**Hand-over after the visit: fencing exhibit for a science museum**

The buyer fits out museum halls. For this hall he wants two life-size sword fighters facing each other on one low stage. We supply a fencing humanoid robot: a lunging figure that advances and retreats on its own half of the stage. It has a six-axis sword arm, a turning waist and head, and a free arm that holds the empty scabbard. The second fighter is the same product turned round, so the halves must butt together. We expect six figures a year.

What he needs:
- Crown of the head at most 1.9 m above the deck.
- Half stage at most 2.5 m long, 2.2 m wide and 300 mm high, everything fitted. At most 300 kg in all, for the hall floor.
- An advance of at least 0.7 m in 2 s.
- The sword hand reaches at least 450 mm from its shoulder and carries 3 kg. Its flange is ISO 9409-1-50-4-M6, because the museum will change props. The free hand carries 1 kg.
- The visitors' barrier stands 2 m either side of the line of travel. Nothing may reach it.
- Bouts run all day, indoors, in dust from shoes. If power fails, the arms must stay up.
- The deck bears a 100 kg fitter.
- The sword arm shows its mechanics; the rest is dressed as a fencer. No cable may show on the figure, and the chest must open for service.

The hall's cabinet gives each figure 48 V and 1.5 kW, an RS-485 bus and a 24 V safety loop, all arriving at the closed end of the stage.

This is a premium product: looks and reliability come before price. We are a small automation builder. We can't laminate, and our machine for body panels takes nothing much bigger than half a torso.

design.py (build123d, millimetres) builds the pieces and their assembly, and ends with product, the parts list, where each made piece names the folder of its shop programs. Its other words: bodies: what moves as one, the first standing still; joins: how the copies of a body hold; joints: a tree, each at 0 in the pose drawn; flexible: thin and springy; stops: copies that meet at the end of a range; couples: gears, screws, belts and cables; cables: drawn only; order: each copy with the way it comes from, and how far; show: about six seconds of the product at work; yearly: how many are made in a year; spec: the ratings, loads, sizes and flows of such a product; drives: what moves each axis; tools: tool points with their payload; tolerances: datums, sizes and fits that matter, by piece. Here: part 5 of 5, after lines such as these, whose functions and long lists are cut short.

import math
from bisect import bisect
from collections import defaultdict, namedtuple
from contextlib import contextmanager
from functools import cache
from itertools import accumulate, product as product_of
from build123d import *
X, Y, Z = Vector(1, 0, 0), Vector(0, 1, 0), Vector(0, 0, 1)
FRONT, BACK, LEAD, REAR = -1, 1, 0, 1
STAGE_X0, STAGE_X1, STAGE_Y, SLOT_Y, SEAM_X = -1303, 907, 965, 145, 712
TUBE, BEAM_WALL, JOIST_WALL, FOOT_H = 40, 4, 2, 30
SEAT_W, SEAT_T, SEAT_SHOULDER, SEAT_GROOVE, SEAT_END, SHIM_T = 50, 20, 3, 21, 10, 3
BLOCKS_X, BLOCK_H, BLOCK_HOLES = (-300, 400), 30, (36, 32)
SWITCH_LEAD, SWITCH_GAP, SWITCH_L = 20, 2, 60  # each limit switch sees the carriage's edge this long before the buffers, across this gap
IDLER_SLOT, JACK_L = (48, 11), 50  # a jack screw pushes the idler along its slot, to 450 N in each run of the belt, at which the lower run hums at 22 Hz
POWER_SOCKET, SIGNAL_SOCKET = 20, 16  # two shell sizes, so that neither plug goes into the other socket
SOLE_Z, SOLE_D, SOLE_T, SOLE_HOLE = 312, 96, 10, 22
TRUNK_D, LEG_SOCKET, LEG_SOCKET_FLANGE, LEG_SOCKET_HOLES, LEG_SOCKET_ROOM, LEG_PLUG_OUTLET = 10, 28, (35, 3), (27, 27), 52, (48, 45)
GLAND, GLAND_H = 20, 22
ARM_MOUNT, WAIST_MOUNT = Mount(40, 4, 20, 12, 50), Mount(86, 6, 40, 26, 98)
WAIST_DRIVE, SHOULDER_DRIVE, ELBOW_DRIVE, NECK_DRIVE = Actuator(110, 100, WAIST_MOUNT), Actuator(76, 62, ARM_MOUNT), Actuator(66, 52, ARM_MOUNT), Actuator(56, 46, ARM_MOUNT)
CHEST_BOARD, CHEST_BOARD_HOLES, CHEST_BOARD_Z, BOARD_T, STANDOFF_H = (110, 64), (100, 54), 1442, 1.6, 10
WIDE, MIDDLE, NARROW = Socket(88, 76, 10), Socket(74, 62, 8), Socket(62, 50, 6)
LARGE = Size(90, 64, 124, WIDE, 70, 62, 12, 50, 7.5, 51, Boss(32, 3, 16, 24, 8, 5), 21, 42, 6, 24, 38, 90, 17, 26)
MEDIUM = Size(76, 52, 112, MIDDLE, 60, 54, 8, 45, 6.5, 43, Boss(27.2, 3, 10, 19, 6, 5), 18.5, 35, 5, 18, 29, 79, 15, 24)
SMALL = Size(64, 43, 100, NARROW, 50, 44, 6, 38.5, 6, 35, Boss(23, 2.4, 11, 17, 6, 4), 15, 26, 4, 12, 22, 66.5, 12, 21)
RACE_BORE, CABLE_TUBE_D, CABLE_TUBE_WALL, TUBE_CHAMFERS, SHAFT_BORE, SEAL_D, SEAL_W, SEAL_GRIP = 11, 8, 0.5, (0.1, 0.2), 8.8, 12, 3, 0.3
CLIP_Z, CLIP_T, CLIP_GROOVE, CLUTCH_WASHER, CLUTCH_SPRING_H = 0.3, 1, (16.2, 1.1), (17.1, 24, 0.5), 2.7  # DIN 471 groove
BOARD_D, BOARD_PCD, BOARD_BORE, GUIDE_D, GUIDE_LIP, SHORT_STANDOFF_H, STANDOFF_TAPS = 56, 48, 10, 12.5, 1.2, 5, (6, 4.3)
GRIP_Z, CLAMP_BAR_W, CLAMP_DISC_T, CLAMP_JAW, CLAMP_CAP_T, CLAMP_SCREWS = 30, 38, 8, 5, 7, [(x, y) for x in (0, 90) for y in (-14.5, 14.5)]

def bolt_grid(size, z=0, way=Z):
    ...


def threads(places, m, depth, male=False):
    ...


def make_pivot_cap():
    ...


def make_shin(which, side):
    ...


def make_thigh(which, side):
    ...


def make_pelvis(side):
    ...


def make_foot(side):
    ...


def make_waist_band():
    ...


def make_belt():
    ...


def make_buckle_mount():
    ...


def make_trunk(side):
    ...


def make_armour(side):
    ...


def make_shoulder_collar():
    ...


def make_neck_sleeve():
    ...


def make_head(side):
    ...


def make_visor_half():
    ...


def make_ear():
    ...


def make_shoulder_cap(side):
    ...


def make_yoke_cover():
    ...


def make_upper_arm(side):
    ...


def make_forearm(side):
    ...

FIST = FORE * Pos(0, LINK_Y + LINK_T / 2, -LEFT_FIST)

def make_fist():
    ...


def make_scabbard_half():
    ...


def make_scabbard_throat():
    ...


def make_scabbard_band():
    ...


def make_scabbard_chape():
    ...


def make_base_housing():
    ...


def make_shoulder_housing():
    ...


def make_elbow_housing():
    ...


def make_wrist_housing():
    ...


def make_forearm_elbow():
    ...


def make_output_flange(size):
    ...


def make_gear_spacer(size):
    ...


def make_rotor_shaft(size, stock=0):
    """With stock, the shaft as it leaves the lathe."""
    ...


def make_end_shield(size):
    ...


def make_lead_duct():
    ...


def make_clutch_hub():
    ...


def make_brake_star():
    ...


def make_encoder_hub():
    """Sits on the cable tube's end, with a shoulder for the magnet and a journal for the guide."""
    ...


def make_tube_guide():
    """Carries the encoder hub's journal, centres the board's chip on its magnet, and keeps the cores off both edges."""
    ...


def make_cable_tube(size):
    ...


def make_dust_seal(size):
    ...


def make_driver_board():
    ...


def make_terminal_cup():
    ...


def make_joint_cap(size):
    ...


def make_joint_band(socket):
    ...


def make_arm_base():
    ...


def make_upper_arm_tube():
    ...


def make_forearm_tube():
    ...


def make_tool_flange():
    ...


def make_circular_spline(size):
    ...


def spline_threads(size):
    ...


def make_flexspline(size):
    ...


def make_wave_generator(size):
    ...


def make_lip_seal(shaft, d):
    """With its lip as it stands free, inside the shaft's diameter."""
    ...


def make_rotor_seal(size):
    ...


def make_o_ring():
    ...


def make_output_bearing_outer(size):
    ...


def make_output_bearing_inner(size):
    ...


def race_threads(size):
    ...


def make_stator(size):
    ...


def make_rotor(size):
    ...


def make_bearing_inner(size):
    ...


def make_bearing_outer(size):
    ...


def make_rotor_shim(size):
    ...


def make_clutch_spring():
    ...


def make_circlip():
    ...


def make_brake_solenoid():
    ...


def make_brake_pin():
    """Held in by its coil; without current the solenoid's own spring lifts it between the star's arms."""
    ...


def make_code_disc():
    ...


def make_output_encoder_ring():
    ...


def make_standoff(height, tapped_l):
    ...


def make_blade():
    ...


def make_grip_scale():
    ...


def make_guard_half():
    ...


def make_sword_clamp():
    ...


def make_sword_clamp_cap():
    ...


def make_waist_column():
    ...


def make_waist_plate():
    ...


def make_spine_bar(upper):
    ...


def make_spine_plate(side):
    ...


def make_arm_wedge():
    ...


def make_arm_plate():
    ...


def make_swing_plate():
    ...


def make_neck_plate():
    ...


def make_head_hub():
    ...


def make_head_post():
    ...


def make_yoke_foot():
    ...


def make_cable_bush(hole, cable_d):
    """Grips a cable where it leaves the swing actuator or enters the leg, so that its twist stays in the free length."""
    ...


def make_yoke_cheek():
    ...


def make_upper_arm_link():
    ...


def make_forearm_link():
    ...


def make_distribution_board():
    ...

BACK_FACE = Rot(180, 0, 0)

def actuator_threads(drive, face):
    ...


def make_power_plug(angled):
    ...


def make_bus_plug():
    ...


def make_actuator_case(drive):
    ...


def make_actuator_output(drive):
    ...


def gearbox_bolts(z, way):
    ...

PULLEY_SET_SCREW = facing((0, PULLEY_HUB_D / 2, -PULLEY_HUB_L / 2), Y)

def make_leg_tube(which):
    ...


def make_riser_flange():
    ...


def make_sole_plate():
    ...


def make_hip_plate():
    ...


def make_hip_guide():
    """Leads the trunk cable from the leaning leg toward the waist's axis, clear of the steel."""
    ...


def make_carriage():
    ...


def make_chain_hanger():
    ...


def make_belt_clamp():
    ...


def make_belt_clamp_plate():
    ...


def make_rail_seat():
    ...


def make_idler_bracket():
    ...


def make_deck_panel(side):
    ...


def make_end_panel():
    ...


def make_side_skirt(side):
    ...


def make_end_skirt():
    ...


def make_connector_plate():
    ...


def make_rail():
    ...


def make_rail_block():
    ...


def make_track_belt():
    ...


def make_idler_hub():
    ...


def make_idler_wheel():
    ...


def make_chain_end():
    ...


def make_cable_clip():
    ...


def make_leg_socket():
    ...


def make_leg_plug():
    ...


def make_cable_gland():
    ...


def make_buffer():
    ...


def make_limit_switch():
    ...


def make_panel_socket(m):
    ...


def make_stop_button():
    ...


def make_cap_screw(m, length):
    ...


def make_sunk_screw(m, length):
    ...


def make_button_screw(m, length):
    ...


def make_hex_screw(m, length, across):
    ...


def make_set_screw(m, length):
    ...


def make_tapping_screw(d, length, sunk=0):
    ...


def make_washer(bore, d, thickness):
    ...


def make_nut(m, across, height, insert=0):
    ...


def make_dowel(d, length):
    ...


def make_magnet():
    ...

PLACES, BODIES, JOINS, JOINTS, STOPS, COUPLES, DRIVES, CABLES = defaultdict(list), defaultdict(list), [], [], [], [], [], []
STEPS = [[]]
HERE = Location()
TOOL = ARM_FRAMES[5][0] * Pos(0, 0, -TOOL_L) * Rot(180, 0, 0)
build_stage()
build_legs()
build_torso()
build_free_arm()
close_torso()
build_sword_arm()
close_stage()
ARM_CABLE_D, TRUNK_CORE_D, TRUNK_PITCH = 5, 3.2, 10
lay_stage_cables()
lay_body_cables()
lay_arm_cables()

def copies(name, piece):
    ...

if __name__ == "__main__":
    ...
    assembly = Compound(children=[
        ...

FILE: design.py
        *copies("Set screw M4x6", make_set_screw(4, 6)),  # Set screw M4x6
        *copies("Idler bracket", make_idler_bracket()),  # Idler bracket
        *copies("Screw M8x20", make_cap_screw(8, 20)),  # Screw M8x20
        *copies("Idler hub", make_idler_hub()),  # Idler hub
        *copies("Idler wheel", make_idler_wheel()),  # Idler wheel
        *copies("Washer M10", make_washer(10.5, 20, 2)),  # Washer M10
        *copies("Screw M10x65", make_cap_screw(10, 65)),  # Screw M10x65
        *copies("Lock nut M10", make_nut(10, 16, 8.4, 3)),  # Lock nut M10
        *copies("Track belt", make_track_belt()),  # Track belt
        *copies("Rail block", make_rail_block()),  # Rail block
        *copies("Seat shim", make_washer(5.3, 12, SHIM_T)),  # Seat shim
        *copies("Rail seat", make_rail_seat()),  # Rail seat
        *copies("Screw M5x20", make_cap_screw(5, 20)),  # Screw M5x20
        *copies("Rail", make_rail()),  # Rail
        *copies("Buffer", make_buffer()),  # Buffer
        *copies("Limit switch", make_limit_switch()),  # Limit switch
        *copies("Thin nut M12", make_nut(12, 18, 6)),  # Thin nut M12
        *copies("Chain end", make_chain_end()),  # Chain end
        *copies("Cable clip", make_cable_clip()),  # Cable clip
        *copies("Belt clamp plate", make_belt_clamp_plate()),  # Belt clamp plate
        *copies("Belt clamp", make_belt_clamp()),  # Belt clamp
        *copies("Hex screw M5x50", make_hex_screw(5, JACK_L, 8)),  # Hex screw M5x50
        *copies("Nut M5", make_nut(5, 8, 4.7)),  # Nut M5
        *copies("Carriage", make_carriage()),  # Carriage
        *copies("Chain hanger", make_chain_hanger()),  # Chain hanger
        *copies("Screw M5x25", make_cap_screw(5, 25)),  # Screw M5x25
        *copies("Screw M5x12", make_cap_screw(5, 12)),  # Screw M5x12

        *copies("Countersunk screw M5x20", make_sunk_screw(5, 20)),  # Countersunk screw M5x20
        *copies("Hip plate", make_hip_plate()),  # Hip plate
        *copies("Thigh tube", make_leg_tube("thigh")),  # Thigh tube
        *copies("Shin tube", make_leg_tube("shin")),  # Shin tube
        *copies("Rear leg tube", make_leg_tube("rear")),  # Rear leg tube
        *copies("Sole plate", make_sole_plate()),  # Sole plate
        *copies("Riser tube", make_leg_tube("riser")),  # Riser tube
        *copies("Riser flange", make_riser_flange()),  # Riser flange
        *copies("Hip guide", make_hip_guide()),  # Hip guide
        *copies("Sole bush", make_cable_bush(SOLE_HOLE, TRUNK_D)),  # Sole bush
        *copies("Leg socket", make_leg_socket()),  # Leg socket
        *copies("Leg plug", make_leg_plug()),  # Leg plug
        *copies("Screw M10x25", make_cap_screw(10, 25)),  # Screw M10x25
        *copies("Foot left", make_foot(FRONT)),  # Foot left
        *copies("Foot right", make_foot(BACK)),  # Foot right
        *copies("Lead shin front", make_shin(LEAD, FRONT)),  # Lead shin front
        *copies("Lead shin back", make_shin(LEAD, BACK)),  # Lead shin back
        *copies("Lead thigh front", make_thigh(LEAD, FRONT)),  # Lead thigh front
        *copies("Lead thigh back", make_thigh(LEAD, BACK)),  # Lead thigh back
        *copies("Pivot cap", make_pivot_cap()),  # Pivot cap
        *copies("Rear shin front", make_shin(REAR, FRONT)),  # Rear shin front
        *copies("Rear shin back", make_shin(REAR, BACK)),  # Rear shin back
        *copies("Rear thigh front", make_thigh(REAR, FRONT)),  # Rear thigh front
        *copies("Rear thigh back", make_thigh(REAR, BACK)),  # Rear thigh back
        *copies("Pelvis front", make_pelvis(FRONT)),  # Pelvis front
        *copies("Pelvis back", make_pelvis(BACK)),  # Pelvis back
        *copies("Waist column", make_waist_column()),  # Waist column
        *copies("Waist actuator", make_actuator_case(WAIST_DRIVE)),  # Waist actuator
        *copies("Waist actuator output", make_actuator_output(WAIST_DRIVE)),  # Waist actuator output
        *copies("Screw M6x25", make_cap_screw(6, 25)),  # Screw M6x25
        *copies("Screw M8x25", make_cap_screw(8, 25)),  # Screw M8x25
        *copies("Waist band", make_waist_band()),  # Waist band
        *copies("Belt", make_belt()),  # Belt
        *copies("Buckle mount", make_buckle_mount()),  # Buckle mount
        *copies("Waist plate", make_waist_plate()),  # Waist plate
        *copies("Cable gland", make_cable_gland()),  # Cable gland
        *copies("Bus plug", make_bus_plug()),  # Bus plug
        *copies("Power plug", make_power_plug(angled=False)),  # Power plug
        *copies("Lower spine bar", make_spine_bar(upper=False)),  # Lower spine bar
        *copies("Screw M5x30", make_cap_screw(5, 30)),  # Screw M5x30
        *copies("Front spine plate", make_spine_plate(FRONT)),  # Front spine plate
        *copies("Arm wedge", make_arm_wedge()),  # Arm wedge
        *copies("Swing plate", make_swing_plate()),  # Swing plate
        *copies("Shoulder actuator", make_actuator_case(SHOULDER_DRIVE)),  # Shoulder actuator
        *copies("Shoulder actuator output", make_actuator_output(SHOULDER_DRIVE)),  # Shoulder actuator output
        *copies("Countersunk screw M4x20", make_sunk_screw(4, 20)),  # Countersunk screw M4x20
        *copies("Upper spine bar", make_spine_bar(upper=True)),  # Upper spine bar
        *copies("Countersunk screw M5x12", make_sunk_screw(5, 12)),  # Countersunk screw M5x12
        *copies("Back spine plate", make_spine_plate(BACK)),  # Back spine plate
        *copies("Standoff", make_standoff(STANDOFF_H, STANDOFF_TAPS[0])),  # Standoff
        *copies("Distribution board", make_distribution_board()),  # Distribution board
        *copies("Screw M3x6", make_cap_screw(3, 6)),  # Screw M3x6
        *copies("Neck plate", make_neck_plate()),  # Neck plate
        *copies("Neck actuator", make_actuator_case(NECK_DRIVE)),  # Neck actuator
        *copies("Neck actuator output", make_actuator_output(NECK_DRIVE)),  # Neck actuator output
        *copies("Countersunk screw M4x16", make_sunk_screw(4, 16)),  # Countersunk screw M4x16
        *copies("Shoulder collar", make_shoulder_collar()),  # Shoulder collar
        *copies("Arm plate", make_arm_plate()),  # Arm plate
        *copies("Countersunk screw M6x25", make_sunk_screw(6, 25)),  # Countersunk screw M6x25
        *copies("Countersunk screw M3x10", make_sunk_screw(3, 10)),  # Countersunk screw M3x10
        *copies("Yoke foot", make_yoke_foot()),  # Yoke foot
        *copies("Cable bush", make_cable_bush(ARM_MOUNT.pilot, ARM_CABLE_D)),  # Cable bush
        *copies("Upper arm link", make_upper_arm_link()),  # Upper arm link
        *copies("Elbow actuator", make_actuator_case(ELBOW_DRIVE)),  # Elbow actuator
        *copies("Elbow actuator output", make_actuator_output(ELBOW_DRIVE)),  # Elbow actuator output
        *copies("Upper arm front", make_upper_arm(FRONT)),  # Upper arm front
        *copies("Shoulder cap front", make_shoulder_cap(FRONT)),  # Shoulder cap front
        *copies("Upper arm back", make_upper_arm(BACK)),  # Upper arm back
        *copies("Shoulder cap back", make_shoulder_cap(BACK)),  # Shoulder cap back
        *copies("Tapping screw 3.5x22", make_tapping_screw(3.5, 22)),  # Tapping screw 3.5x22
        *copies("Yoke cheek", make_yoke_cheek()),  # Yoke cheek
        *copies("Angled power plug", make_power_plug(angled=True)),  # Angled power plug
        *copies("Dowel 6x16", make_dowel(6, 16)),  # Dowel 6x16
        *copies("Yoke cover", make_yoke_cover()),  # Yoke cover
        *copies("Magnet", make_magnet()),  # Magnet
        *copies("Forearm link", make_forearm_link()),  # Forearm link
        *copies("Forearm front", make_forearm(FRONT)),  # Forearm front
        *copies("Forearm back", make_forearm(BACK)),  # Forearm back
        *copies("Fist", make_fist()),  # Fist
        *copies("Screw M4x16", make_cap_screw(4, 16)),  # Screw M4x16
        *copies("Scabbard half", make_scabbard_half()),  # Scabbard half
        *copies("Scabbard band", make_scabbard_band()),  # Scabbard band
        *copies("Scabbard chape", make_scabbard_chape()),  # Scabbard chape
        *copies("Scabbard throat", make_scabbard_throat()),  # Scabbard throat
        *copies("Trunk front", make_trunk(FRONT)),  # Trunk front
        *copies("Countersunk screw M4x10", make_sunk_screw(4, 10)),  # Countersunk screw M4x10
        *copies("Chest plate", make_armour(FRONT)),  # Chest plate
        *copies("Trunk back", make_trunk(BACK)),  # Trunk back
        *copies("Back plate", make_armour(BACK)),  # Back plate
        *copies("Head hub", make_head_hub()),  # Head hub
        *copies("Head post", make_head_post()),  # Head post
        *copies("Neck sleeve", make_neck_sleeve()),  # Neck sleeve
        *copies("Screw M4x12", make_cap_screw(4, 12)),  # Screw M4x12
        *copies("Head left", make_head(FRONT)),  # Head left
        *copies("Visor half", make_visor_half()),  # Visor half
        *copies("Ear", make_ear()),  # Ear
        *copies("Head right", make_head(BACK)),  # Head right
        *copies("Dowel 5x16", make_dowel(5, 16)),  # Dowel 5x16
        *copies("Arm base", make_arm_base()),  # Arm base
        *copies("Screw M6x20", make_cap_screw(6, 20)),  # Screw M6x20
        *copies("Base housing", make_base_housing()),  # Base housing
        *copies("Large rotor bearing outer", make_bearing_outer(LARGE)),  # Large rotor bearing outer
        *copies("Large rotor bearing inner", make_bearing_inner(LARGE)),  # Large rotor bearing inner
        *copies("Large stator", make_stator(LARGE)),  # Large stator
        *copies("Large rotor shaft", make_rotor_shaft(LARGE)),  # Large rotor shaft
        *copies("Large rotor", make_rotor(LARGE)),  # Large rotor
        *copies("Large rotor shim", make_rotor_shim(LARGE)),  # Large rotor shim
        *copies("Large end shield", make_end_shield(LARGE)),  # Large end shield
        *copies("Large clutch spring", make_clutch_spring()),  # Large clutch spring
        *copies("Brake solenoid", make_brake_solenoid()),  # Brake solenoid
        *copies("Brake pin", make_brake_pin()),  # Brake pin
        *copies("Lead duct", make_lead_duct()),  # Lead duct
        *copies("Screw M3x12", make_cap_screw(3, 12)),  # Screw M3x12
        *copies("Clutch hub", make_clutch_hub()),  # Clutch hub
        *copies("Clutch washer", make_washer(*CLUTCH_WASHER)),  # Clutch washer
        *copies("Circlip 17", make_circlip()),  # Circlip 17
        *copies("Large rotor seal", make_rotor_seal(LARGE)),  # Large rotor seal
        *copies("Large wave generator", make_wave_generator(LARGE)),  # Large wave generator
        *copies("Tube seal", make_lip_seal(CABLE_TUBE_D, SEAL_D)),  # Tube seal
        *copies("Large flexspline", make_flexspline(LARGE)),  # Large flexspline
        *copies("Large circular spline", make_circular_spline(LARGE)),  # Large circular spline
        *copies("Large gear spacer", make_gear_spacer(LARGE)),  # Large gear spacer
        *copies("Large output bearing outer", make_output_bearing_outer(LARGE)),  # Large output bearing outer
        *copies("Large output bearing inner", make_output_bearing_inner(LARGE)),  # Large output bearing inner
        *copies("Screw M3x50", make_cap_screw(3, 50)),  # Screw M3x50
        *copies("Large dust seal", make_dust_seal(LARGE)),  # Large dust seal
        *copies("O-ring 8x1.8", make_o_ring()),  # O-ring 8x1.8
        *copies("Large output flange", make_output_flange(LARGE)),  # Large output flange
        *copies("Large cable tube", make_cable_tube(LARGE)),  # Large cable tube
        *copies("Dowel 3x8", make_dowel(3, 8)),  # Dowel 3x8
        *copies("Brake star", make_brake_star()),  # Brake star
        *copies("Code disc", make_code_disc()),  # Code disc
        *copies("Encoder hub", make_encoder_hub()),  # Encoder hub
        *copies("Output encoder ring", make_output_encoder_ring()),  # Output encoder ring
        *copies("Soft-tipped set screw M3x4", make_set_screw(3, 4)),  # Soft-tipped set screw M3x4
        *copies("Driver board", make_driver_board()),  # Driver board
        *copies("Tube guide", make_tube_guide()),  # Tube guide
        *copies("Terminal cup", make_terminal_cup()),  # Terminal cup
        *copies("Short standoff", make_standoff(SHORT_STANDOFF_H, STANDOFF_TAPS[1])),  # Short standoff
        *copies("Large cap", make_joint_cap(LARGE)),  # Large cap
        *copies("Button screw M3x5", make_button_screw(3, 5)),  # Button screw M3x5
        *copies("Wide joint band", make_joint_band(WIDE)),  # Wide joint band
        *copies("Shoulder housing", make_shoulder_housing()),  # Shoulder housing
        *copies("Upper arm tube", make_upper_arm_tube()),  # Upper arm tube
        *copies("Middle joint band", make_joint_band(MIDDLE)),  # Middle joint band
        *copies("Elbow housing", make_elbow_housing()),  # Elbow housing
        *copies("Medium rotor bearing outer", make_bearing_outer(MEDIUM)),  # Medium rotor bearing outer
        *copies("Medium rotor bearing inner", make_bearing_inner(MEDIUM)),  # Medium rotor bearing inner
        *copies("Medium stator", make_stator(MEDIUM)),  # Medium stator
        *copies("Medium rotor shaft", make_rotor_shaft(MEDIUM)),  # Medium rotor shaft
        *copies("Medium rotor", make_rotor(MEDIUM)),  # Medium rotor
        *copies("Medium rotor shim", make_rotor_shim(MEDIUM)),  # Medium rotor shim
        *copies("Medium end shield", make_end_shield(MEDIUM)),  # Medium end shield
        *copies("Medium clutch spring", make_clutch_spring()),  # Medium clutch spring
        *copies("Medium rotor seal", make_rotor_seal(MEDIUM)),  # Medium rotor seal
        *copies("Medium wave generator", make_wave_generator(MEDIUM)),  # Medium wave generator
        *copies("Medium flexspline", make_flexspline(MEDIUM)),  # Medium flexspline
        *copies("Medium circular spline", make_circular_spline(MEDIUM)),  # Medium circular spline
        *copies("Medium gear spacer", make_gear_spacer(MEDIUM)),  # Medium gear spacer
        *copies("Medium output bearing outer", make_output_bearing_outer(MEDIUM)),  # Medium output bearing outer
        *copies("Medium output bearing inner", make_output_bearing_inner(MEDIUM)),  # Medium output bearing inner
        *copies("Screw M3x40", make_cap_screw(3, 40)),  # Screw M3x40
        *copies("Screw M3x35", make_cap_screw(3, 35)),  # Screw M3x35
        *copies("Screw M3x45", make_cap_screw(3, 45)),  # Screw M3x45
        *copies("Medium dust seal", make_dust_seal(MEDIUM)),  # Medium dust seal
        *copies("Medium output flange", make_output_flange(MEDIUM)),  # Medium output flange
        *copies("Medium cable tube", make_cable_tube(MEDIUM)),  # Medium cable tube
        *copies("Medium cap", make_joint_cap(MEDIUM)),  # Medium cap
        *copies("Forearm elbow", make_forearm_elbow()),  # Forearm elbow
        *copies("Forearm tube", make_forearm_tube()),  # Forearm tube
        *copies("Narrow joint band", make_joint_band(NARROW)),  # Narrow joint band
        *copies("Wrist housing", make_wrist_housing()),  # Wrist housing
        *copies("Small rotor bearing outer", make_bearing_outer(SMALL)),  # Small rotor bearing outer
        *copies("Small rotor bearing inner", make_bearing_inner(SMALL)),  # Small rotor bearing inner
        *copies("Small stator", make_stator(SMALL)),  # Small stator
        *copies("Small rotor shaft", make_rotor_shaft(SMALL)),  # Small rotor shaft
        *copies("Small rotor", make_rotor(SMALL)),  # Small rotor
        *copies("Small rotor shim", make_rotor_shim(SMALL)),  # Small rotor shim
        *copies("Small end shield", make_end_shield(SMALL)),  # Small end shield
        *copies("Small clutch spring", make_clutch_spring()),  # Small clutch spring
        *copies("Small rotor seal", make_rotor_seal(SMALL)),  # Small rotor seal
        *copies("Small wave generator", make_wave_generator(SMALL)),  # Small wave generator
        *copies("Small flexspline", make_flexspline(SMALL)),  # Small flexspline
        *copies("Screw M4x10", make_cap_screw(4, 10)),  # Screw M4x10
        *copies("Small circular spline", make_circular_spline(SMALL)),  # Small circular spline
        *copies("Small gear spacer", make_gear_spacer(SMALL)),  # Small gear spacer
        *copies("Small output bearing outer", make_output_bearing_outer(SMALL)),  # Small output bearing outer
        *copies("Small output bearing inner", make_output_bearing_inner(SMALL)),  # Small output bearing inner
        *copies("Screw M3x30", make_cap_screw(3, 30)),  # Screw M3x30
        *copies("Small dust seal", make_dust_seal(SMALL)),  # Small dust seal
        *copies("Small output flange", make_output_flange(SMALL)),  # Small output flange
        *copies("Small cable tube", make_cable_tube(SMALL)),  # Small cable tube
        *copies("Small cap", make_joint_cap(SMALL)),  # Small cap
        *copies("Tool flange", make_tool_flange()),  # Tool flange
        *copies("Dowel 6x14", make_dowel(6, 14)),  # Dowel 6x14
        *copies("Sword clamp", make_sword_clamp()),  # Sword clamp
        *copies("Screw M6x16", make_cap_screw(6, 16)),  # Screw M6x16
        *copies("Blade", make_blade()),  # Blade
        *copies("Guard half", make_guard_half()),  # Guard half
        *copies("Dowel 4x8", make_dowel(4, 8)),  # Dowel 4x8
        *copies("Grip scale", make_grip_scale()),  # Grip scale
        *copies("Dowel 4x20", make_dowel(4, 20)),  # Dowel 4x20
        *copies("Sword clamp cap", make_sword_clamp_cap()),  # Sword clamp cap
        *copies("Screw M4x35", make_cap_screw(4, 35)),  # Screw M4x35
        *copies("Front skirt", make_side_skirt(FRONT)),  # Front skirt
        *copies("Deck screw 4.8x32", make_tapping_screw(4.8, 32, 9.3)),  # Deck screw 4.8x32
        *copies("Front deck panel", make_deck_panel(FRONT)),  # Front deck panel
        *copies("Back skirt", make_side_skirt(BACK)),  # Back skirt
        *copies("Back deck panel", make_deck_panel(BACK)),  # Back deck panel
        *copies("End skirt", make_end_skirt()),  # End skirt
        *copies("Countersunk screw M4x25", make_sunk_screw(4, 25)),  # Countersunk screw M4x25
        *copies("Connector plate", make_connector_plate()),  # Connector plate
        *copies("Power socket", make_panel_socket(POWER_SOCKET)),  # Power socket
        *copies("Thin nut M20", make_nut(20, 30, 10)),  # Thin nut M20
        *copies("Signal socket", make_panel_socket(SIGNAL_SOCKET)),  # Signal socket
        *copies("Thin nut M16", make_nut(16, 24, 8)),  # Thin nut M16
        *copies("Stop button", make_stop_button()),  # Stop button
        *copies("Ring nut", make_nut(22, 27, 6)),  # Ring nut
        *copies("Wood screw 4x20", make_tapping_screw(4, 20, 8)),  # Wood screw 4x20
        *copies("End panel", make_end_panel()),  # End panel
    ])

STEEL, STAINLESS, ALUMINIUM, HARD_ALUMINIUM, CASTING, NYLON, PLYWOOD = "mild steel S235", "stainless steel 304", "aluminium 6061-T6", "aluminium 7075-T6", "aluminium A356", "PA12", "plywood"
WHITE, BLACK, RED, GREY, BLUE_GREY, BRASS = "#e8e6de paint", "#1b1d1b paint", "#b8262c paint", "#5d6058 paint", "#8aa9ad paint", "#77692f paint"
SILVER, BLACK_ANODISED = "aluminium", "black anodised aluminium"


def made(folder, material, finish):
    return {"folder": folder, "material": material, "finish": finish}


def bought(name, finish, material, grams, tapped_holes=None):
    return {"bought": name, "finish": finish, "material": material, "grams": grams, **({"threads": tapped_holes} if tapped_holes else {})}


product = {
    "name": "Fencing humanoid robot",
    "yearly": 6,
    "pieces": {
        "Cross beam": made("cross_beam", STEEL, BLACK),
        "Rail bed": made("rail_bed", STEEL, BLACK),
        "Drive bar": made("drive_bar", STEEL, BLACK),
        "Track pan": made("track_pan", STEEL, BLACK),
        "Chain post": made("chain_post", STEEL, BLACK),
        "Foot pad": made("foot_pad", STEEL, BLACK),
        "Stop plate": made("stop_plate", STEEL, BLACK),
        "Deck post": made("deck_post", STEEL, BLACK),
        "Joist": made("joist", STEEL, BLACK),
        "Track wall": made("track_wall", STEEL, BLACK),
        "Thin nut M8": {"bought": "ISO4035 M8"},
        "Levelling foot": bought("levelling foot 40 with rubber sole and M8 x 30 stud", "black plastic", STEEL, 35, threads([Pos(0, 0, FOOT_H + 14)], 8, FOOT_H, True)),
        "Earth tag": bought("crimp ring terminal M5 for 2.5 mm2, earth", "brass", "copper", 2),
        "Screw M5x10": {"bought": "ISO4762 M5x10"},
        "Fuse block": bought("covered fuse block 58 V with blade fuses 15 A and 30 A, return bar, bus terminals and cord grips", "black plastic", "PA6", 90),
        "Motor bracket": made("motor_bracket", ALUMINIUM, BLACK_ANODISED),
        "Track gearmotor": bought("servo motor 48 V 400 W with brake, absolute encoder, driver and planetary gearbox 10:1 for 1500 N radial load", BLACK_ANODISED, ALUMINIUM, 2800, threads(gearbox_bolts(0, Z), 5, 12)),
        "Track gearmotor shaft": bought("servo motor 48 V 400 W with brake, absolute encoder, driver and planetary gearbox 10:1 for 1500 N radial load", "steel", STEEL, 100),
        "Screw M5x16": {"bought": "ISO4762 M5x16"},
        "Track pulley": bought("timing pulley HTD 32-5M-25, bore 14 with keyway", SILVER, ALUMINIUM, 140, threads([PULLEY_SET_SCREW], 4, 7)),
        "Set screw M4x6": {"bought": "ISO4026 M4x6"},
        "Idler bracket": made("idler_bracket", ALUMINIUM, BLACK_ANODISED),
        "Screw M8x20": {"bought": "ISO4762 M8x20"},
        "Idler hub": bought("toothed idler HTD 32-5M-25 on two sealed ball bearings", "steel", STEEL, 70),
        "Idler wheel": bought("toothed idler HTD 32-5M-25 on two sealed ball bearings", SILVER, ALUMINIUM, 130),
        "Washer M10": {"bought": "ISO7089 M10"},
        "Screw M10x65": {"bought": "ISO4762 M10x65"},
        "Lock nut M10": {"bought": "ISO7040 M10"},
        "Track belt": bought("timing belt HTD 5M-25 from the roll, 3240 long", "black rubber", "rubber CR", 310),
        "Rail block": bought("linear guide ball block HGH20CA with wipers", "steel", STEEL, 300, threads(bolt_grid(BLOCK_HOLES), 5, 6.5)),
        "Seat shim": bought("laminated shim washer 5.3 x 12 x 3, peels in leaves of 0.025", "stainless steel", STAINLESS, 2),
        "Rail seat": made("rail_seat", ALUMINIUM, BLACK_ANODISED),
        "Screw M5x20": {"bought": "ISO4762 M5x20"},
        "Rail": bought("linear guide rail HGR20, 1600 long", "steel", STEEL, 3540),
        "Buffer": bought("rubber buffer 30 x 30 with M8 stud", "black rubber", "rubber NR", 35, threads([HERE], 8, 10, True)),
        "Limit switch": bought("inductive proximity switch M12 x 1, 24 V, 4 mm on all metals", "blackened steel", STAINLESS, 30, threads([HERE], 12, SWITCH_L, True)),
        "Thin nut M12": {"bought": "ISO4035 M12x1"},
        "Chain end": bought("end bracket of drag chain 15 x 38, R 100, for lying on its side", "black plastic", "PA6-GF30", 9),
        "Cable clip": bought("rubber-lined cable clip DIN 3016 for a 10 cable, 12 wide", "zinc steel", STEEL, 7),
        "Belt clamp plate": made("belt_clamp_plate", ALUMINIUM, BLACK_ANODISED),
        "Belt clamp": made("belt_clamp", ALUMINIUM, BLACK_ANODISED),
        "Hex screw M5x50": {"bought": "ISO4017 M5x50"},
        "Nut M5": {"bought": "ISO4032 M5"},
        "Carriage": made("carriage", ALUMINIUM, BLACK_ANODISED),
        "Chain hanger": made("chain_hanger", ALUMINIUM, BLACK_ANODISED),
        "Screw M5x25": {"bought": "ISO4762 M5x25"},
        "Screw M5x12": {"bought": "ISO4762 M5x12"},
        "Countersunk screw M5x20": {"bought": "ISO10642 M5x20"},
        "Hip plate": made("hip_plate", STEEL, BLACK),
        "Thigh tube": made("thigh_tube", STEEL, BLACK),
        "Shin tube": made("shin_tube", STEEL, BLACK),
        "Rear leg tube": made("rear_leg_tube", STEEL, BLACK),
        "Sole plate": made("sole_plate", STEEL, BLACK),
        "Riser tube": made("riser_tube", STEEL, BLACK),
        "Riser flange": made("riser_flange", STEEL, BLACK),
        "Hip guide": made("hip_guide", NYLON, "white plastic"),
        "Sole bush": bought("slit cable bush for a 22 hole and a 10 cable", "black rubber", "rubber NBR", 4),
        "Leg socket": bought("keyed flange socket M28, 2 poles 60 V 46 A and 3 for the bus, with cord grip", "nickel", ALUMINIUM, 55, threads([Pos(0, 0, 20)], LEG_SOCKET, 15, True)),
        "Leg plug": bought("angled plug M28, 2 poles 60 V 46 A and 3 for the bus, with cord grip", "nickel", ALUMINIUM, 110, threads([Pos(0, 0, 20)], LEG_SOCKET, 12)),
        "Screw M10x25": {"bought": "ISO4762 M10x25"},
        "Foot left": made("foot_left", NYLON, WHITE),
        "Foot right": made("foot_right", NYLON, WHITE),
        "Lead shin front": made("lead_shin_front", NYLON, WHITE),
        "Lead shin back": made("lead_shin_back", NYLON, WHITE),
        "Lead thigh front": made("lead_thigh_front", NYLON, WHITE),
        "Lead thigh back": made("lead_thigh_back", NYLON, WHITE),
        "Pivot cap": made("pivot_cap", NYLON, BLACK),
        "Rear shin front": made("rear_shin_front", NYLON, WHITE),
        "Rear shin back": made("rear_shin_back", NYLON, WHITE),
        "Rear thigh front": made("rear_thigh_front", NYLON, WHITE),
        "Rear thigh back": made("rear_thigh_back", NYLON, WHITE),
        "Pelvis front": made("pelvis_front", NYLON, WHITE),
        "Pelvis back": made("pelvis_back", NYLON, WHITE),
        "Waist column": made("waist_column", ALUMINIUM, SILVER),
        "Waist actuator": bought("hollow strain wave servo actuator size 25, 100:1, 48 V 200 W, with crossed roller bearing, brake, absolute encoder and driver", BLACK_ANODISED, ALUMINIUM, 2100, actuator_threads(WAIST_DRIVE, BACK_FACE)),
        "Waist actuator output": bought("hollow strain wave servo actuator size 25, 100:1, 48 V 200 W, with crossed roller bearing, brake, absolute encoder and driver", "steel", STEEL, 900, actuator_threads(WAIST_DRIVE, Pos(0, 0, WAIST_DRIVE.length))),
        "Screw M6x25": {"bought": "ISO4762 M6x25"},
        "Screw M8x25": {"bought": "ISO4762 M8x25"},
        "Waist band": made("waist_band", NYLON, BLACK),
        "Belt": made("belt", NYLON, RED),
        "Buckle mount": made("buckle_mount", NYLON, WHITE),
        "Waist plate": made("waist_plate", ALUMINIUM, SILVER),
        "Cable gland": bought("cable gland M20 x 1.5 for cables of 7 to 13", "grey plastic", "PA6", 10, threads([HERE], GLAND, 8, True)),
        "Bus plug": bought("plug JST GH, 3 poles, 50 V 1 A", "white plastic", "PA6", 0.2),
        "Power plug": bought("plug XT30, 2 poles, 60 V 15 A, with straight boot", "yellow plastic", "PA6", 2),
        "Lower spine bar": made("lower_spine_bar", ALUMINIUM, SILVER),
        "Screw M5x30": {"bought": "ISO4762 M5x30"},
        "Front spine plate": made("front_spine_plate", ALUMINIUM, SILVER),
        "Arm wedge": made("arm_wedge", ALUMINIUM, SILVER),
        "Swing plate": made("swing_plate", ALUMINIUM, SILVER),
        "Shoulder actuator": bought("hollow strain wave servo actuator size 17, 100:1, 48 V 200 W, with brake, absolute encoder and driver", BLACK_ANODISED, ALUMINIUM, 850, actuator_threads(SHOULDER_DRIVE, BACK_FACE)),
        "Shoulder actuator output": bought("hollow strain wave servo actuator size 17, 100:1, 48 V 200 W, with brake, absolute encoder and driver", "steel", STEEL, 250, actuator_threads(SHOULDER_DRIVE, Pos(0, 0, SHOULDER_DRIVE.length))),
        "Countersunk screw M4x20": {"bought": "ISO10642 M4x20"},
        "Upper spine bar": made("upper_spine_bar", ALUMINIUM, SILVER),
        "Countersunk screw M5x12": {"bought": "ISO10642 M5x12"},
        "Back spine plate": made("back_spine_plate", ALUMINIUM, SILVER),
        "Standoff": bought("hexagon standoff M3 x 10, male and female", "brass", "brass C360", 1.8, threads([HERE], 3, 5, True) + threads([Pos(0, 0, STANDOFF_H)], 3, STANDOFF_TAPS[0])),
        "Distribution board": made("distribution_board", "FR4", "green plastic"),
        "Screw M3x6": {"bought": "ISO4762 M3x6"},
        "Neck plate": made("neck_plate", ALUMINIUM, SILVER),
        "Neck actuator": bought("hollow strain wave servo actuator size 11, 100:1, 48 V 20 W, with absolute encoder and driver", BLACK_ANODISED, ALUMINIUM, 270, actuator_threads(NECK_DRIVE, BACK_FACE)),
        "Neck actuator output": bought("hollow strain wave servo actuator size 11, 100:1, 48 V 20 W, with absolute encoder and driver", "steel", STEEL, 130, actuator_threads(NECK_DRIVE, Pos(0, 0, NECK_DRIVE.length))),
        "Countersunk screw M4x16": {"bought": "ISO10642 M4x16"},
        "Shoulder collar": made("shoulder_collar", NYLON, BLACK),
        "Arm plate": made("arm_plate", ALUMINIUM, SILVER),
        "Countersunk screw M6x25": {"bought": "ISO10642 M6x25"},
        "Countersunk screw M3x10": {"bought": "ISO10642 M3x10"},
        "Yoke foot": made("yoke_foot", ALUMINIUM, BLACK_ANODISED),
        "Cable bush": bought("slit cable bush for a 20 hole and a 5 cable", "black rubber", "rubber NBR", 4),
        "Upper arm link": made("upper_arm_link", HARD_ALUMINIUM, SILVER),
        "Elbow actuator": bought("hollow strain wave servo actuator size 17 flat, 100:1, 48 V 100 W, with brake, absolute encoder and driver", BLACK_ANODISED, ALUMINIUM, 520, actuator_threads(ELBOW_DRIVE, BACK_FACE)),
        "Elbow actuator output": bought("hollow strain wave servo actuator size 17 flat, 100:1, 48 V 100 W, with brake, absolute encoder and driver", "steel", STEEL, 200, actuator_threads(ELBOW_DRIVE, Pos(0, 0, ELBOW_DRIVE.length))),
        "Upper arm front": made("upper_arm_front", NYLON, WHITE),
        "Shoulder cap front": made("shoulder_cap_front", NYLON, BLACK),
        "Upper arm back": made("upper_arm_back", NYLON, WHITE),
        "Shoulder cap back": made("shoulder_cap_back", NYLON, BLACK),
        "Tapping screw 3.5x22": {"bought": "TAPPING 3.5x22"},
        "Yoke cheek": made("yoke_cheek", ALUMINIUM, BLACK_ANODISED),
        "Angled power plug": bought("plug XT30, 2 poles, 60 V 15 A, with angled boot", "yellow plastic", "PA6", 2),
        "Dowel 6x16": {"bought": "ISO2338 6x16"},
        "Yoke cover": made("yoke_cover", NYLON, BLACK),
        "Magnet": {"bought": "MAGNET 8x3"},
        "Forearm link": made("forearm_link", HARD_ALUMINIUM, SILVER),
        "Forearm front": made("forearm_front", NYLON, WHITE),
        "Forearm back": made("forearm_back", NYLON, WHITE),
        "Fist": made("fist", NYLON, RED),
        "Screw M4x16": {"bought": "ISO4762 M4x16"},
        "Scabbard half": made("scabbard_half", "rosewood", "#33231a paint"),
        "Scabbard band": made("scabbard_band", NYLON, BRASS),
        "Scabbard chape": made("scabbard_chape", NYLON, BRASS),
        "Scabbard throat": made("scabbard_throat", NYLON, BRASS),
        "Trunk front": made("trunk_front", NYLON, BLACK),
        "Countersunk screw M4x10": {"bought": "ISO10642 M4x10"},
        "Chest plate": made("chest_plate", NYLON, WHITE),
        "Trunk back": made("trunk_back", NYLON, BLACK),
        "Back plate": made("back_plate", NYLON, WHITE),
        "Head hub": made("head_hub", ALUMINIUM, SILVER),
        "Head post": made("head_post", ALUMINIUM, SILVER),
        "Neck sleeve": made("neck_sleeve", NYLON, BLACK),
        "Screw M4x12": {"bought": "ISO4762 M4x12"},
        "Head left": made("head_left", NYLON, WHITE),
        "Visor half": made("visor_half", NYLON, RED),
        "Ear": made("ear", NYLON, BLACK),
        "Head right": made("head_right", NYLON, WHITE),
        "Dowel 5x16": {"bought": "ISO2338 5x16"},
        "Arm base": made("arm_base", ALUMINIUM, SILVER),
        "Screw M6x20": {"bought": "ISO4762 M6x20"},
        "Base housing": made("base_housing", CASTING, GREY),
        "Large rotor bearing outer": {"bought": "BEARING 6803"},
        "Large rotor bearing inner": {"bought": "BEARING 6803"},
        "Large stator": bought("frameless brushless motor 64 x 24, 48 V, 0.9 N m, 6 A, 10 A peak", "copper", STEEL, 340),
        "Large rotor shaft": made("large_rotor_shaft", "alloy steel 42CrMo4", "steel"),
        "Large rotor": bought("frameless brushless motor 64 x 24, 48 V, 0.9 N m, 6 A, 10 A peak", "blackened steel", STEEL, 95),
        "Large rotor shim": bought("shim ring for ball bearing 6803, about 0.5, picked to leave 0.05 of end play", "steel", STEEL, 0.5),
        "Large end shield": made("large_end_shield", ALUMINIUM, SILVER),
        "Large clutch spring": bought("crest-to-crest wave spring 23.7 x 17.3 with flat ends, 5.2 high when free, 190 N at 2.7", "blackened steel", "spring steel", 2.8),
        "Brake solenoid": bought("pin brake solenoid 12 x 11, spring applied, 48 V 1 W holding, 24 W for 30 ms to pull", "zinc steel", STEEL, 7),
        "Brake pin": bought("pin brake solenoid 12 x 11, spring applied, 48 V 1 W holding, 24 W for 30 ms to pull", "steel", STEEL, 1.5),
        "Lead duct": made("lead_duct", NYLON, "white plastic"),
        "Screw M3x12": {"bought": "ISO4762 M3x12"},
        "Clutch hub": made("clutch_hub", "phosphor bronze", "bronze"),
        "Clutch washer": bought("hardened shim washer DIN 988 17 x 24 x 0.5", "steel", "spring steel", 0.9),
        "Circlip 17": {**bought("circlip DIN 471 17 x 1", "blackened steel", "spring steel", 0.8), "flexible": True},
        "Large rotor seal": bought("radial sealing ring G 17 x 23 x 3", "black rubber", "rubber NBR", 1),
        "Large wave generator": bought("strain wave reducer set, high-torque cup type, size 20, 100:1, hub and spline drilled to order", "steel", STEEL, 70),
        "Tube seal": bought("radial sealing ring G 8 x 12 x 3", "black rubber", "rubber NBR", 0.5),
        "Large flexspline": bought("strain wave reducer set, high-torque cup type, size 20, 100:1, hub and spline drilled to order", "steel", STEEL, 50),
        "Large circular spline": bought("strain wave reducer set, high-torque cup type, size 20, 100:1, hub and spline drilled to order", "steel", STEEL, 110, spline_threads(LARGE)),
        "Large gear spacer": made("large_gear_spacer", ALUMINIUM, SILVER),
        "Large output bearing outer": bought("crossed roller bearing for gear size 20, sealed", "steel", STEEL, 150),
        "Large output bearing inner": bought("crossed roller bearing for gear size 20, sealed", "steel", STEEL, 170, race_threads(LARGE)),
        "Screw M3x50": {"bought": "ISO4762 M3x50"},
        "Large dust seal": made("large_dust_seal", "felt", "dark grey felt"),
        "O-ring 8x1.8": {"bought": "ORING 8x1.8"},
        "Large output flange": made("large_output_flange", ALUMINIUM, SILVER),
        "Large cable tube": made("large_cable_tube", STAINLESS, "stainless steel"),
        "Dowel 3x8": {"bought": "ISO2338 3x8"},
        "Brake star": made("brake_star", "stainless spring steel 301", "stainless steel"),
        "Code disc": bought("reflective optical code disc 26 x 17, 360 lines", "stainless steel", STAINLESS, 0.5),
        "Encoder hub": made("encoder_hub", "brass C360", "brass"),
        "Output encoder ring": bought("absolute magnetic encoder ring 14 x 10 x 2.5, two poles", "blackened steel", STEEL, 1.4),
        "Soft-tipped set screw M3x4": bought("set screw M3 x 4 with nylon tip", "stainless steel", STAINLESS, 0.2, threads([HERE], 3, 4, True)),
        "Driver board": made("driver_board", "FR4", "green plastic"),
        "Tube guide": made("tube_guide", "phenolic laminate", "#6b4a2b plastic"),
        "Terminal cup": made("terminal_cup", NYLON, "white plastic"),
        "Short standoff": bought("hexagon standoff M3 x 5, male and female", "brass", "brass C360", 1, threads([HERE], 3, 5, True) + threads([Pos(0, 0, SHORT_STANDOFF_H)], 3, STANDOFF_TAPS[1])),
        "Large cap": made("large_cap", NYLON, BLUE_GREY),
        "Button screw M3x5": {"bought": "ISO7380 M3x5"},
        "Wide joint band": made("wide_joint_band", "rubber NBR", "black rubber"),
        "Shoulder housing": made("shoulder_housing", CASTING, GREY),
        "Upper arm tube": made("upper_arm_tube", ALUMINIUM, SILVER),
        "Middle joint band": made("middle_joint_band", "rubber NBR", "black rubber"),
        "Elbow housing": made("elbow_housing", CASTING, GREY),
        "Medium rotor bearing outer": {"bought": "BEARING 6802"},
        "Medium rotor bearing inner": {"bought": "BEARING 6802"},
        "Medium stator": bought("frameless brushless motor 50 x 18, 48 V, 0.45 N m, 3 A, 6 A peak", "copper", STEEL, 160),
        "Medium rotor shaft": made("medium_rotor_shaft", "alloy steel 42CrMo4", "steel"),
        "Medium rotor": bought("frameless brushless motor 50 x 18, 48 V, 0.45 N m, 3 A, 6 A peak", "blackened steel", STEEL, 45),
        "Medium rotor shim": bought("shim ring for ball bearing 6802, about 0.5, picked to leave 0.05 of end play", "steel", STEEL, 0.5),
        "Medium end shield": made("medium_end_shield", ALUMINIUM, SILVER),
        "Medium clutch spring": bought("crest-to-crest wave spring 23.7 x 17.3 with flat ends, 5.2 high when free, 95 N at 2.7", "blackened steel", "spring steel", 2.2),
        "Medium rotor seal": bought("radial sealing ring G 15 x 21 x 3", "black rubber", "rubber NBR", 1),
        "Medium wave generator": bought("strain wave reducer set, high-torque cup type, size 17, 100:1, hub and spline drilled to order", "steel", STEEL, 40),
        "Medium flexspline": bought("strain wave reducer set, high-torque cup type, size 17, 100:1, hub and spline drilled to order", "steel", STEEL, 30),
        "Medium circular spline": bought("strain wave reducer set, high-torque cup type, size 17, 100:1, hub and spline drilled to order", "steel", STEEL, 65, spline_threads(MEDIUM)),
        "Medium gear spacer": made("medium_gear_spacer", ALUMINIUM, SILVER),
        "Medium output bearing outer": bought("crossed roller bearing for gear size 17, sealed", "steel", STEEL, 100),
        "Medium output bearing inner": bought("crossed roller bearing for gear size 17, sealed", "steel", STEEL, 125, race_threads(MEDIUM)),
        "Screw M3x40": {"bought": "ISO4762 M3x40"},
        "Screw M3x35": {"bought": "ISO4762 M3x35"},
        "Screw M3x45": {"bought": "ISO4762 M3x45"},
        "Medium dust seal": made("medium_dust_seal", "felt", "dark grey felt"),
        "Medium output flange": made("medium_output_flange", ALUMINIUM, SILVER),
        "Medium cable tube": made("medium_cable_tube", STAINLESS, "stainless steel"),
        "Medium cap": made("medium_cap", NYLON, BLUE_GREY),
        "Forearm elbow": made("forearm_elbow", CASTING, GREY),
        "Forearm tube": made("forearm_tube", ALUMINIUM, SILVER),
        "Narrow joint band": made("narrow_joint_band", "rubber NBR", "black rubber"),
        "Wrist housing": made("wrist_housing", CASTING, GREY),
        "Small rotor bearing outer": {"bought": "BEARING 6801"},
        "Small rotor bearing inner": {"bought": "BEARING 6801"},
        "Small stator": bought("frameless brushless motor 38 x 12, 48 V, 0.2 N m, 3 A, 7 A peak", "copper", STEEL, 70),
        "Small rotor shaft": made("small_rotor_shaft", "alloy steel 42CrMo4", "steel"),
        "Small rotor": bought("frameless brushless motor 38 x 12, 48 V, 0.2 N m, 3 A, 7 A peak", "blackened steel", STEEL, 18),
        "Small rotor shim": bought("shim ring for ball bearing 6801, about 0.5, picked to leave 0.05 of end play", "steel", STEEL, 0.5),
        "Small end shield": made("small_end_shield", ALUMINIUM, SILVER),
        "Small clutch spring": bought("crest-to-crest wave spring 23.7 x 17.3 with flat ends, 5.2 high when free, 40 N at 2.7", "blackened steel", "spring steel", 1.6),
        "Small rotor seal": bought("radial sealing ring G 12 x 18 x 3", "black rubber", "rubber NBR", 1),
        "Small wave generator": bought("strain wave reducer set, high-torque cup type, size 14, 100:1, hub and spline drilled to order", "steel", STEEL, 22),
        "Small flexspline": bought("strain wave reducer set, high-torque cup type, size 14, 100:1, hub and spline drilled to order", "steel", STEEL, 18),
        "Screw M4x10": {"bought": "ISO4762 M4x10"},
        "Small circular spline": bought("strain wave reducer set, high-torque cup type, size 14, 100:1, hub and spline drilled to order", "steel", STEEL, 40, spline_threads(SMALL)),
        "Small gear spacer": made("small_gear_spacer", ALUMINIUM, SILVER),
        "Small output bearing outer": bought("crossed roller bearing for gear size 14, sealed", "steel", STEEL, 60),
        "Small output bearing inner": bought("crossed roller bearing for gear size 14, sealed", "steel", STEEL, 55, race_threads(SMALL)),
        "Screw M3x30": {"bought": "ISO4762 M3x30"},
        "Small dust seal": made("small_dust_seal", "felt", "dark grey felt"),
        "Small output flange": made("small_output_flange", ALUMINIUM, SILVER),
        "Small cable tube": made("small_cable_tube", STAINLESS, "stainless steel"),
        "Small cap": made("small_cap", NYLON, BLUE_GREY),
        "Tool flange": made("tool_flange", ALUMINIUM, SILVER),
        "Dowel 6x14": {"bought": "ISO2338 6x14"},
        "Sword clamp": made("sword_clamp", ALUMINIUM, SILVER),
        "Screw M6x16": {"bought": "ISO4762 M6x16"},
        "Blade": made("blade", "stainless steel 420", "stainless steel"),
        "Guard half": made("guard_half", ALUMINIUM, "#b89a22 paint"),
        "Dowel 4x8": {"bought": "ISO2338 4x8"},
        "Grip scale": made("grip_scale", "beech", "#b9b6ad paint"),
        "Dowel 4x20": {"bought": "ISO2338 4x20"},
        "Sword clamp cap": made("sword_clamp_cap", ALUMINIUM, SILVER),
        "Screw M4x35": {"bought": "ISO4762 M4x35"},
        "Front skirt": made("front_skirt", PLYWOOD, WHITE),

        "Deck screw 4.8x32": bought("ISO 7050 ST4.8x32 countersunk tapping screw, white head", WHITE, STEEL, 4, [{"male": True, "d": 4.8, "pitch": -1.6, "from": (0, 0, -2.3), "to": (0, 0, -32)}]),
        "Front deck panel": made("front_deck_panel", PLYWOOD, WHITE),
        "Back skirt": made("back_skirt", PLYWOOD, WHITE),
        "Back deck panel": made("back_deck_panel", PLYWOOD, WHITE),
        "End skirt": made("end_skirt", PLYWOOD, WHITE),
        "Countersunk screw M4x25": {"bought": "ISO10642 M4x25"},
        "Connector plate": made("connector_plate", ALUMINIUM, BLACK_ANODISED),
        "Power socket": bought("keyed circular panel socket M20, 2 poles and earth, 60 V 40 A, with cord grip", "nickel", "zinc", 45, threads([HERE], POWER_SOCKET, 22, True)),
        "Thin nut M20": {"bought": "ISO4035 M20x1.5"},
        "Signal socket": bought("keyed circular panel socket M16, 12 poles, 30 V 3 A, with cord grip", "nickel", "zinc", 30, threads([HERE], SIGNAL_SOCKET, 22, True)),
        "Thin nut M16": {"bought": "ISO4035 M16x1.5"},
        "Stop button": bought("emergency stop button M22, two break contacts 24 V", "#c0281e plastic", "PA6", 50, threads([HERE], 22, 12, True)),
        "Ring nut": bought("ring nut M22 x 1.5 for a panel button", "black plastic", "PA6", 2, threads([Pos(0, 0, 6)], 22, 6)),
        "Wood screw 4x20": {"bought": "WOOD 4x20"},
        "End panel": made("end_panel", PLYWOOD, WHITE),
    },
    "tolerances": {"together": [["Yoke foot", "Yoke cheek"]]},  # screwed together for their dowel holes, then marked and kept as a pair
    "bodies": dict(BODIES),
    "joins": JOINS,
    "joints": JOINTS,
    "stops": STOPS,
    "couples": COUPLES,
    "drives": DRIVES,
    "tools": [{"on": "Tool flange-1", "at": (TOOL * Pos(0, 0, GRIP_Z)).position, "payload_kg": 3}, {"on": "Fist-1", "at": FIST.position, "payload_kg": 1}],
    "cables": CABLES,
    "order": STEPS[0],
    "show": [
        {"move": {"track": -120, "waist": -10, "neck": 10, "base": 50, "wrist 1": 25, "wrist 2": 25, "wrist 3": -30, "left swing": 15, "left lift": 10}, "seconds": 0.9},
        {"move": {"track": -620, "waist": 10, "neck": -10, "base": -35, "shoulder": -10, "elbow": -50, "wrist 2": 95, "wrist 3": -70, "left lift": 50, "left elbow": -20}, "seconds": 1.6},
        {"move": {"track": -380, "waist": -20, "neck": 20, "base": 5, "shoulder": -10, "elbow": 0, "wrist 1": -20, "wrist 2": 20, "wrist 3": -20, "left swing": 35, "left lift": 20, "left elbow": 20}, "seconds": 1},
        {"move": {"track": -560, "waist": 15, "neck": -15, "base": -45, "shoulder": -5, "elbow": -35, "wrist 1": 45, "wrist 2": 110, "wrist 3": -75, "left swing": 20, "left lift": 35, "left elbow": 0}, "seconds": 1},  # cut
        {"move": dict.fromkeys((drive["joint"] for drive in DRIVES), 0), "seconds": 1.7},
    ],
    "spec": {"grams": 230000,  # an estimate: 50 kg of figure, with its carriage and its half of the stage
             "size": [None, 2 * STAGE_Y, None], "volts": 48, "watts": 1500, "mates": [["Tool flange-1", "PCD 50"]]},
}
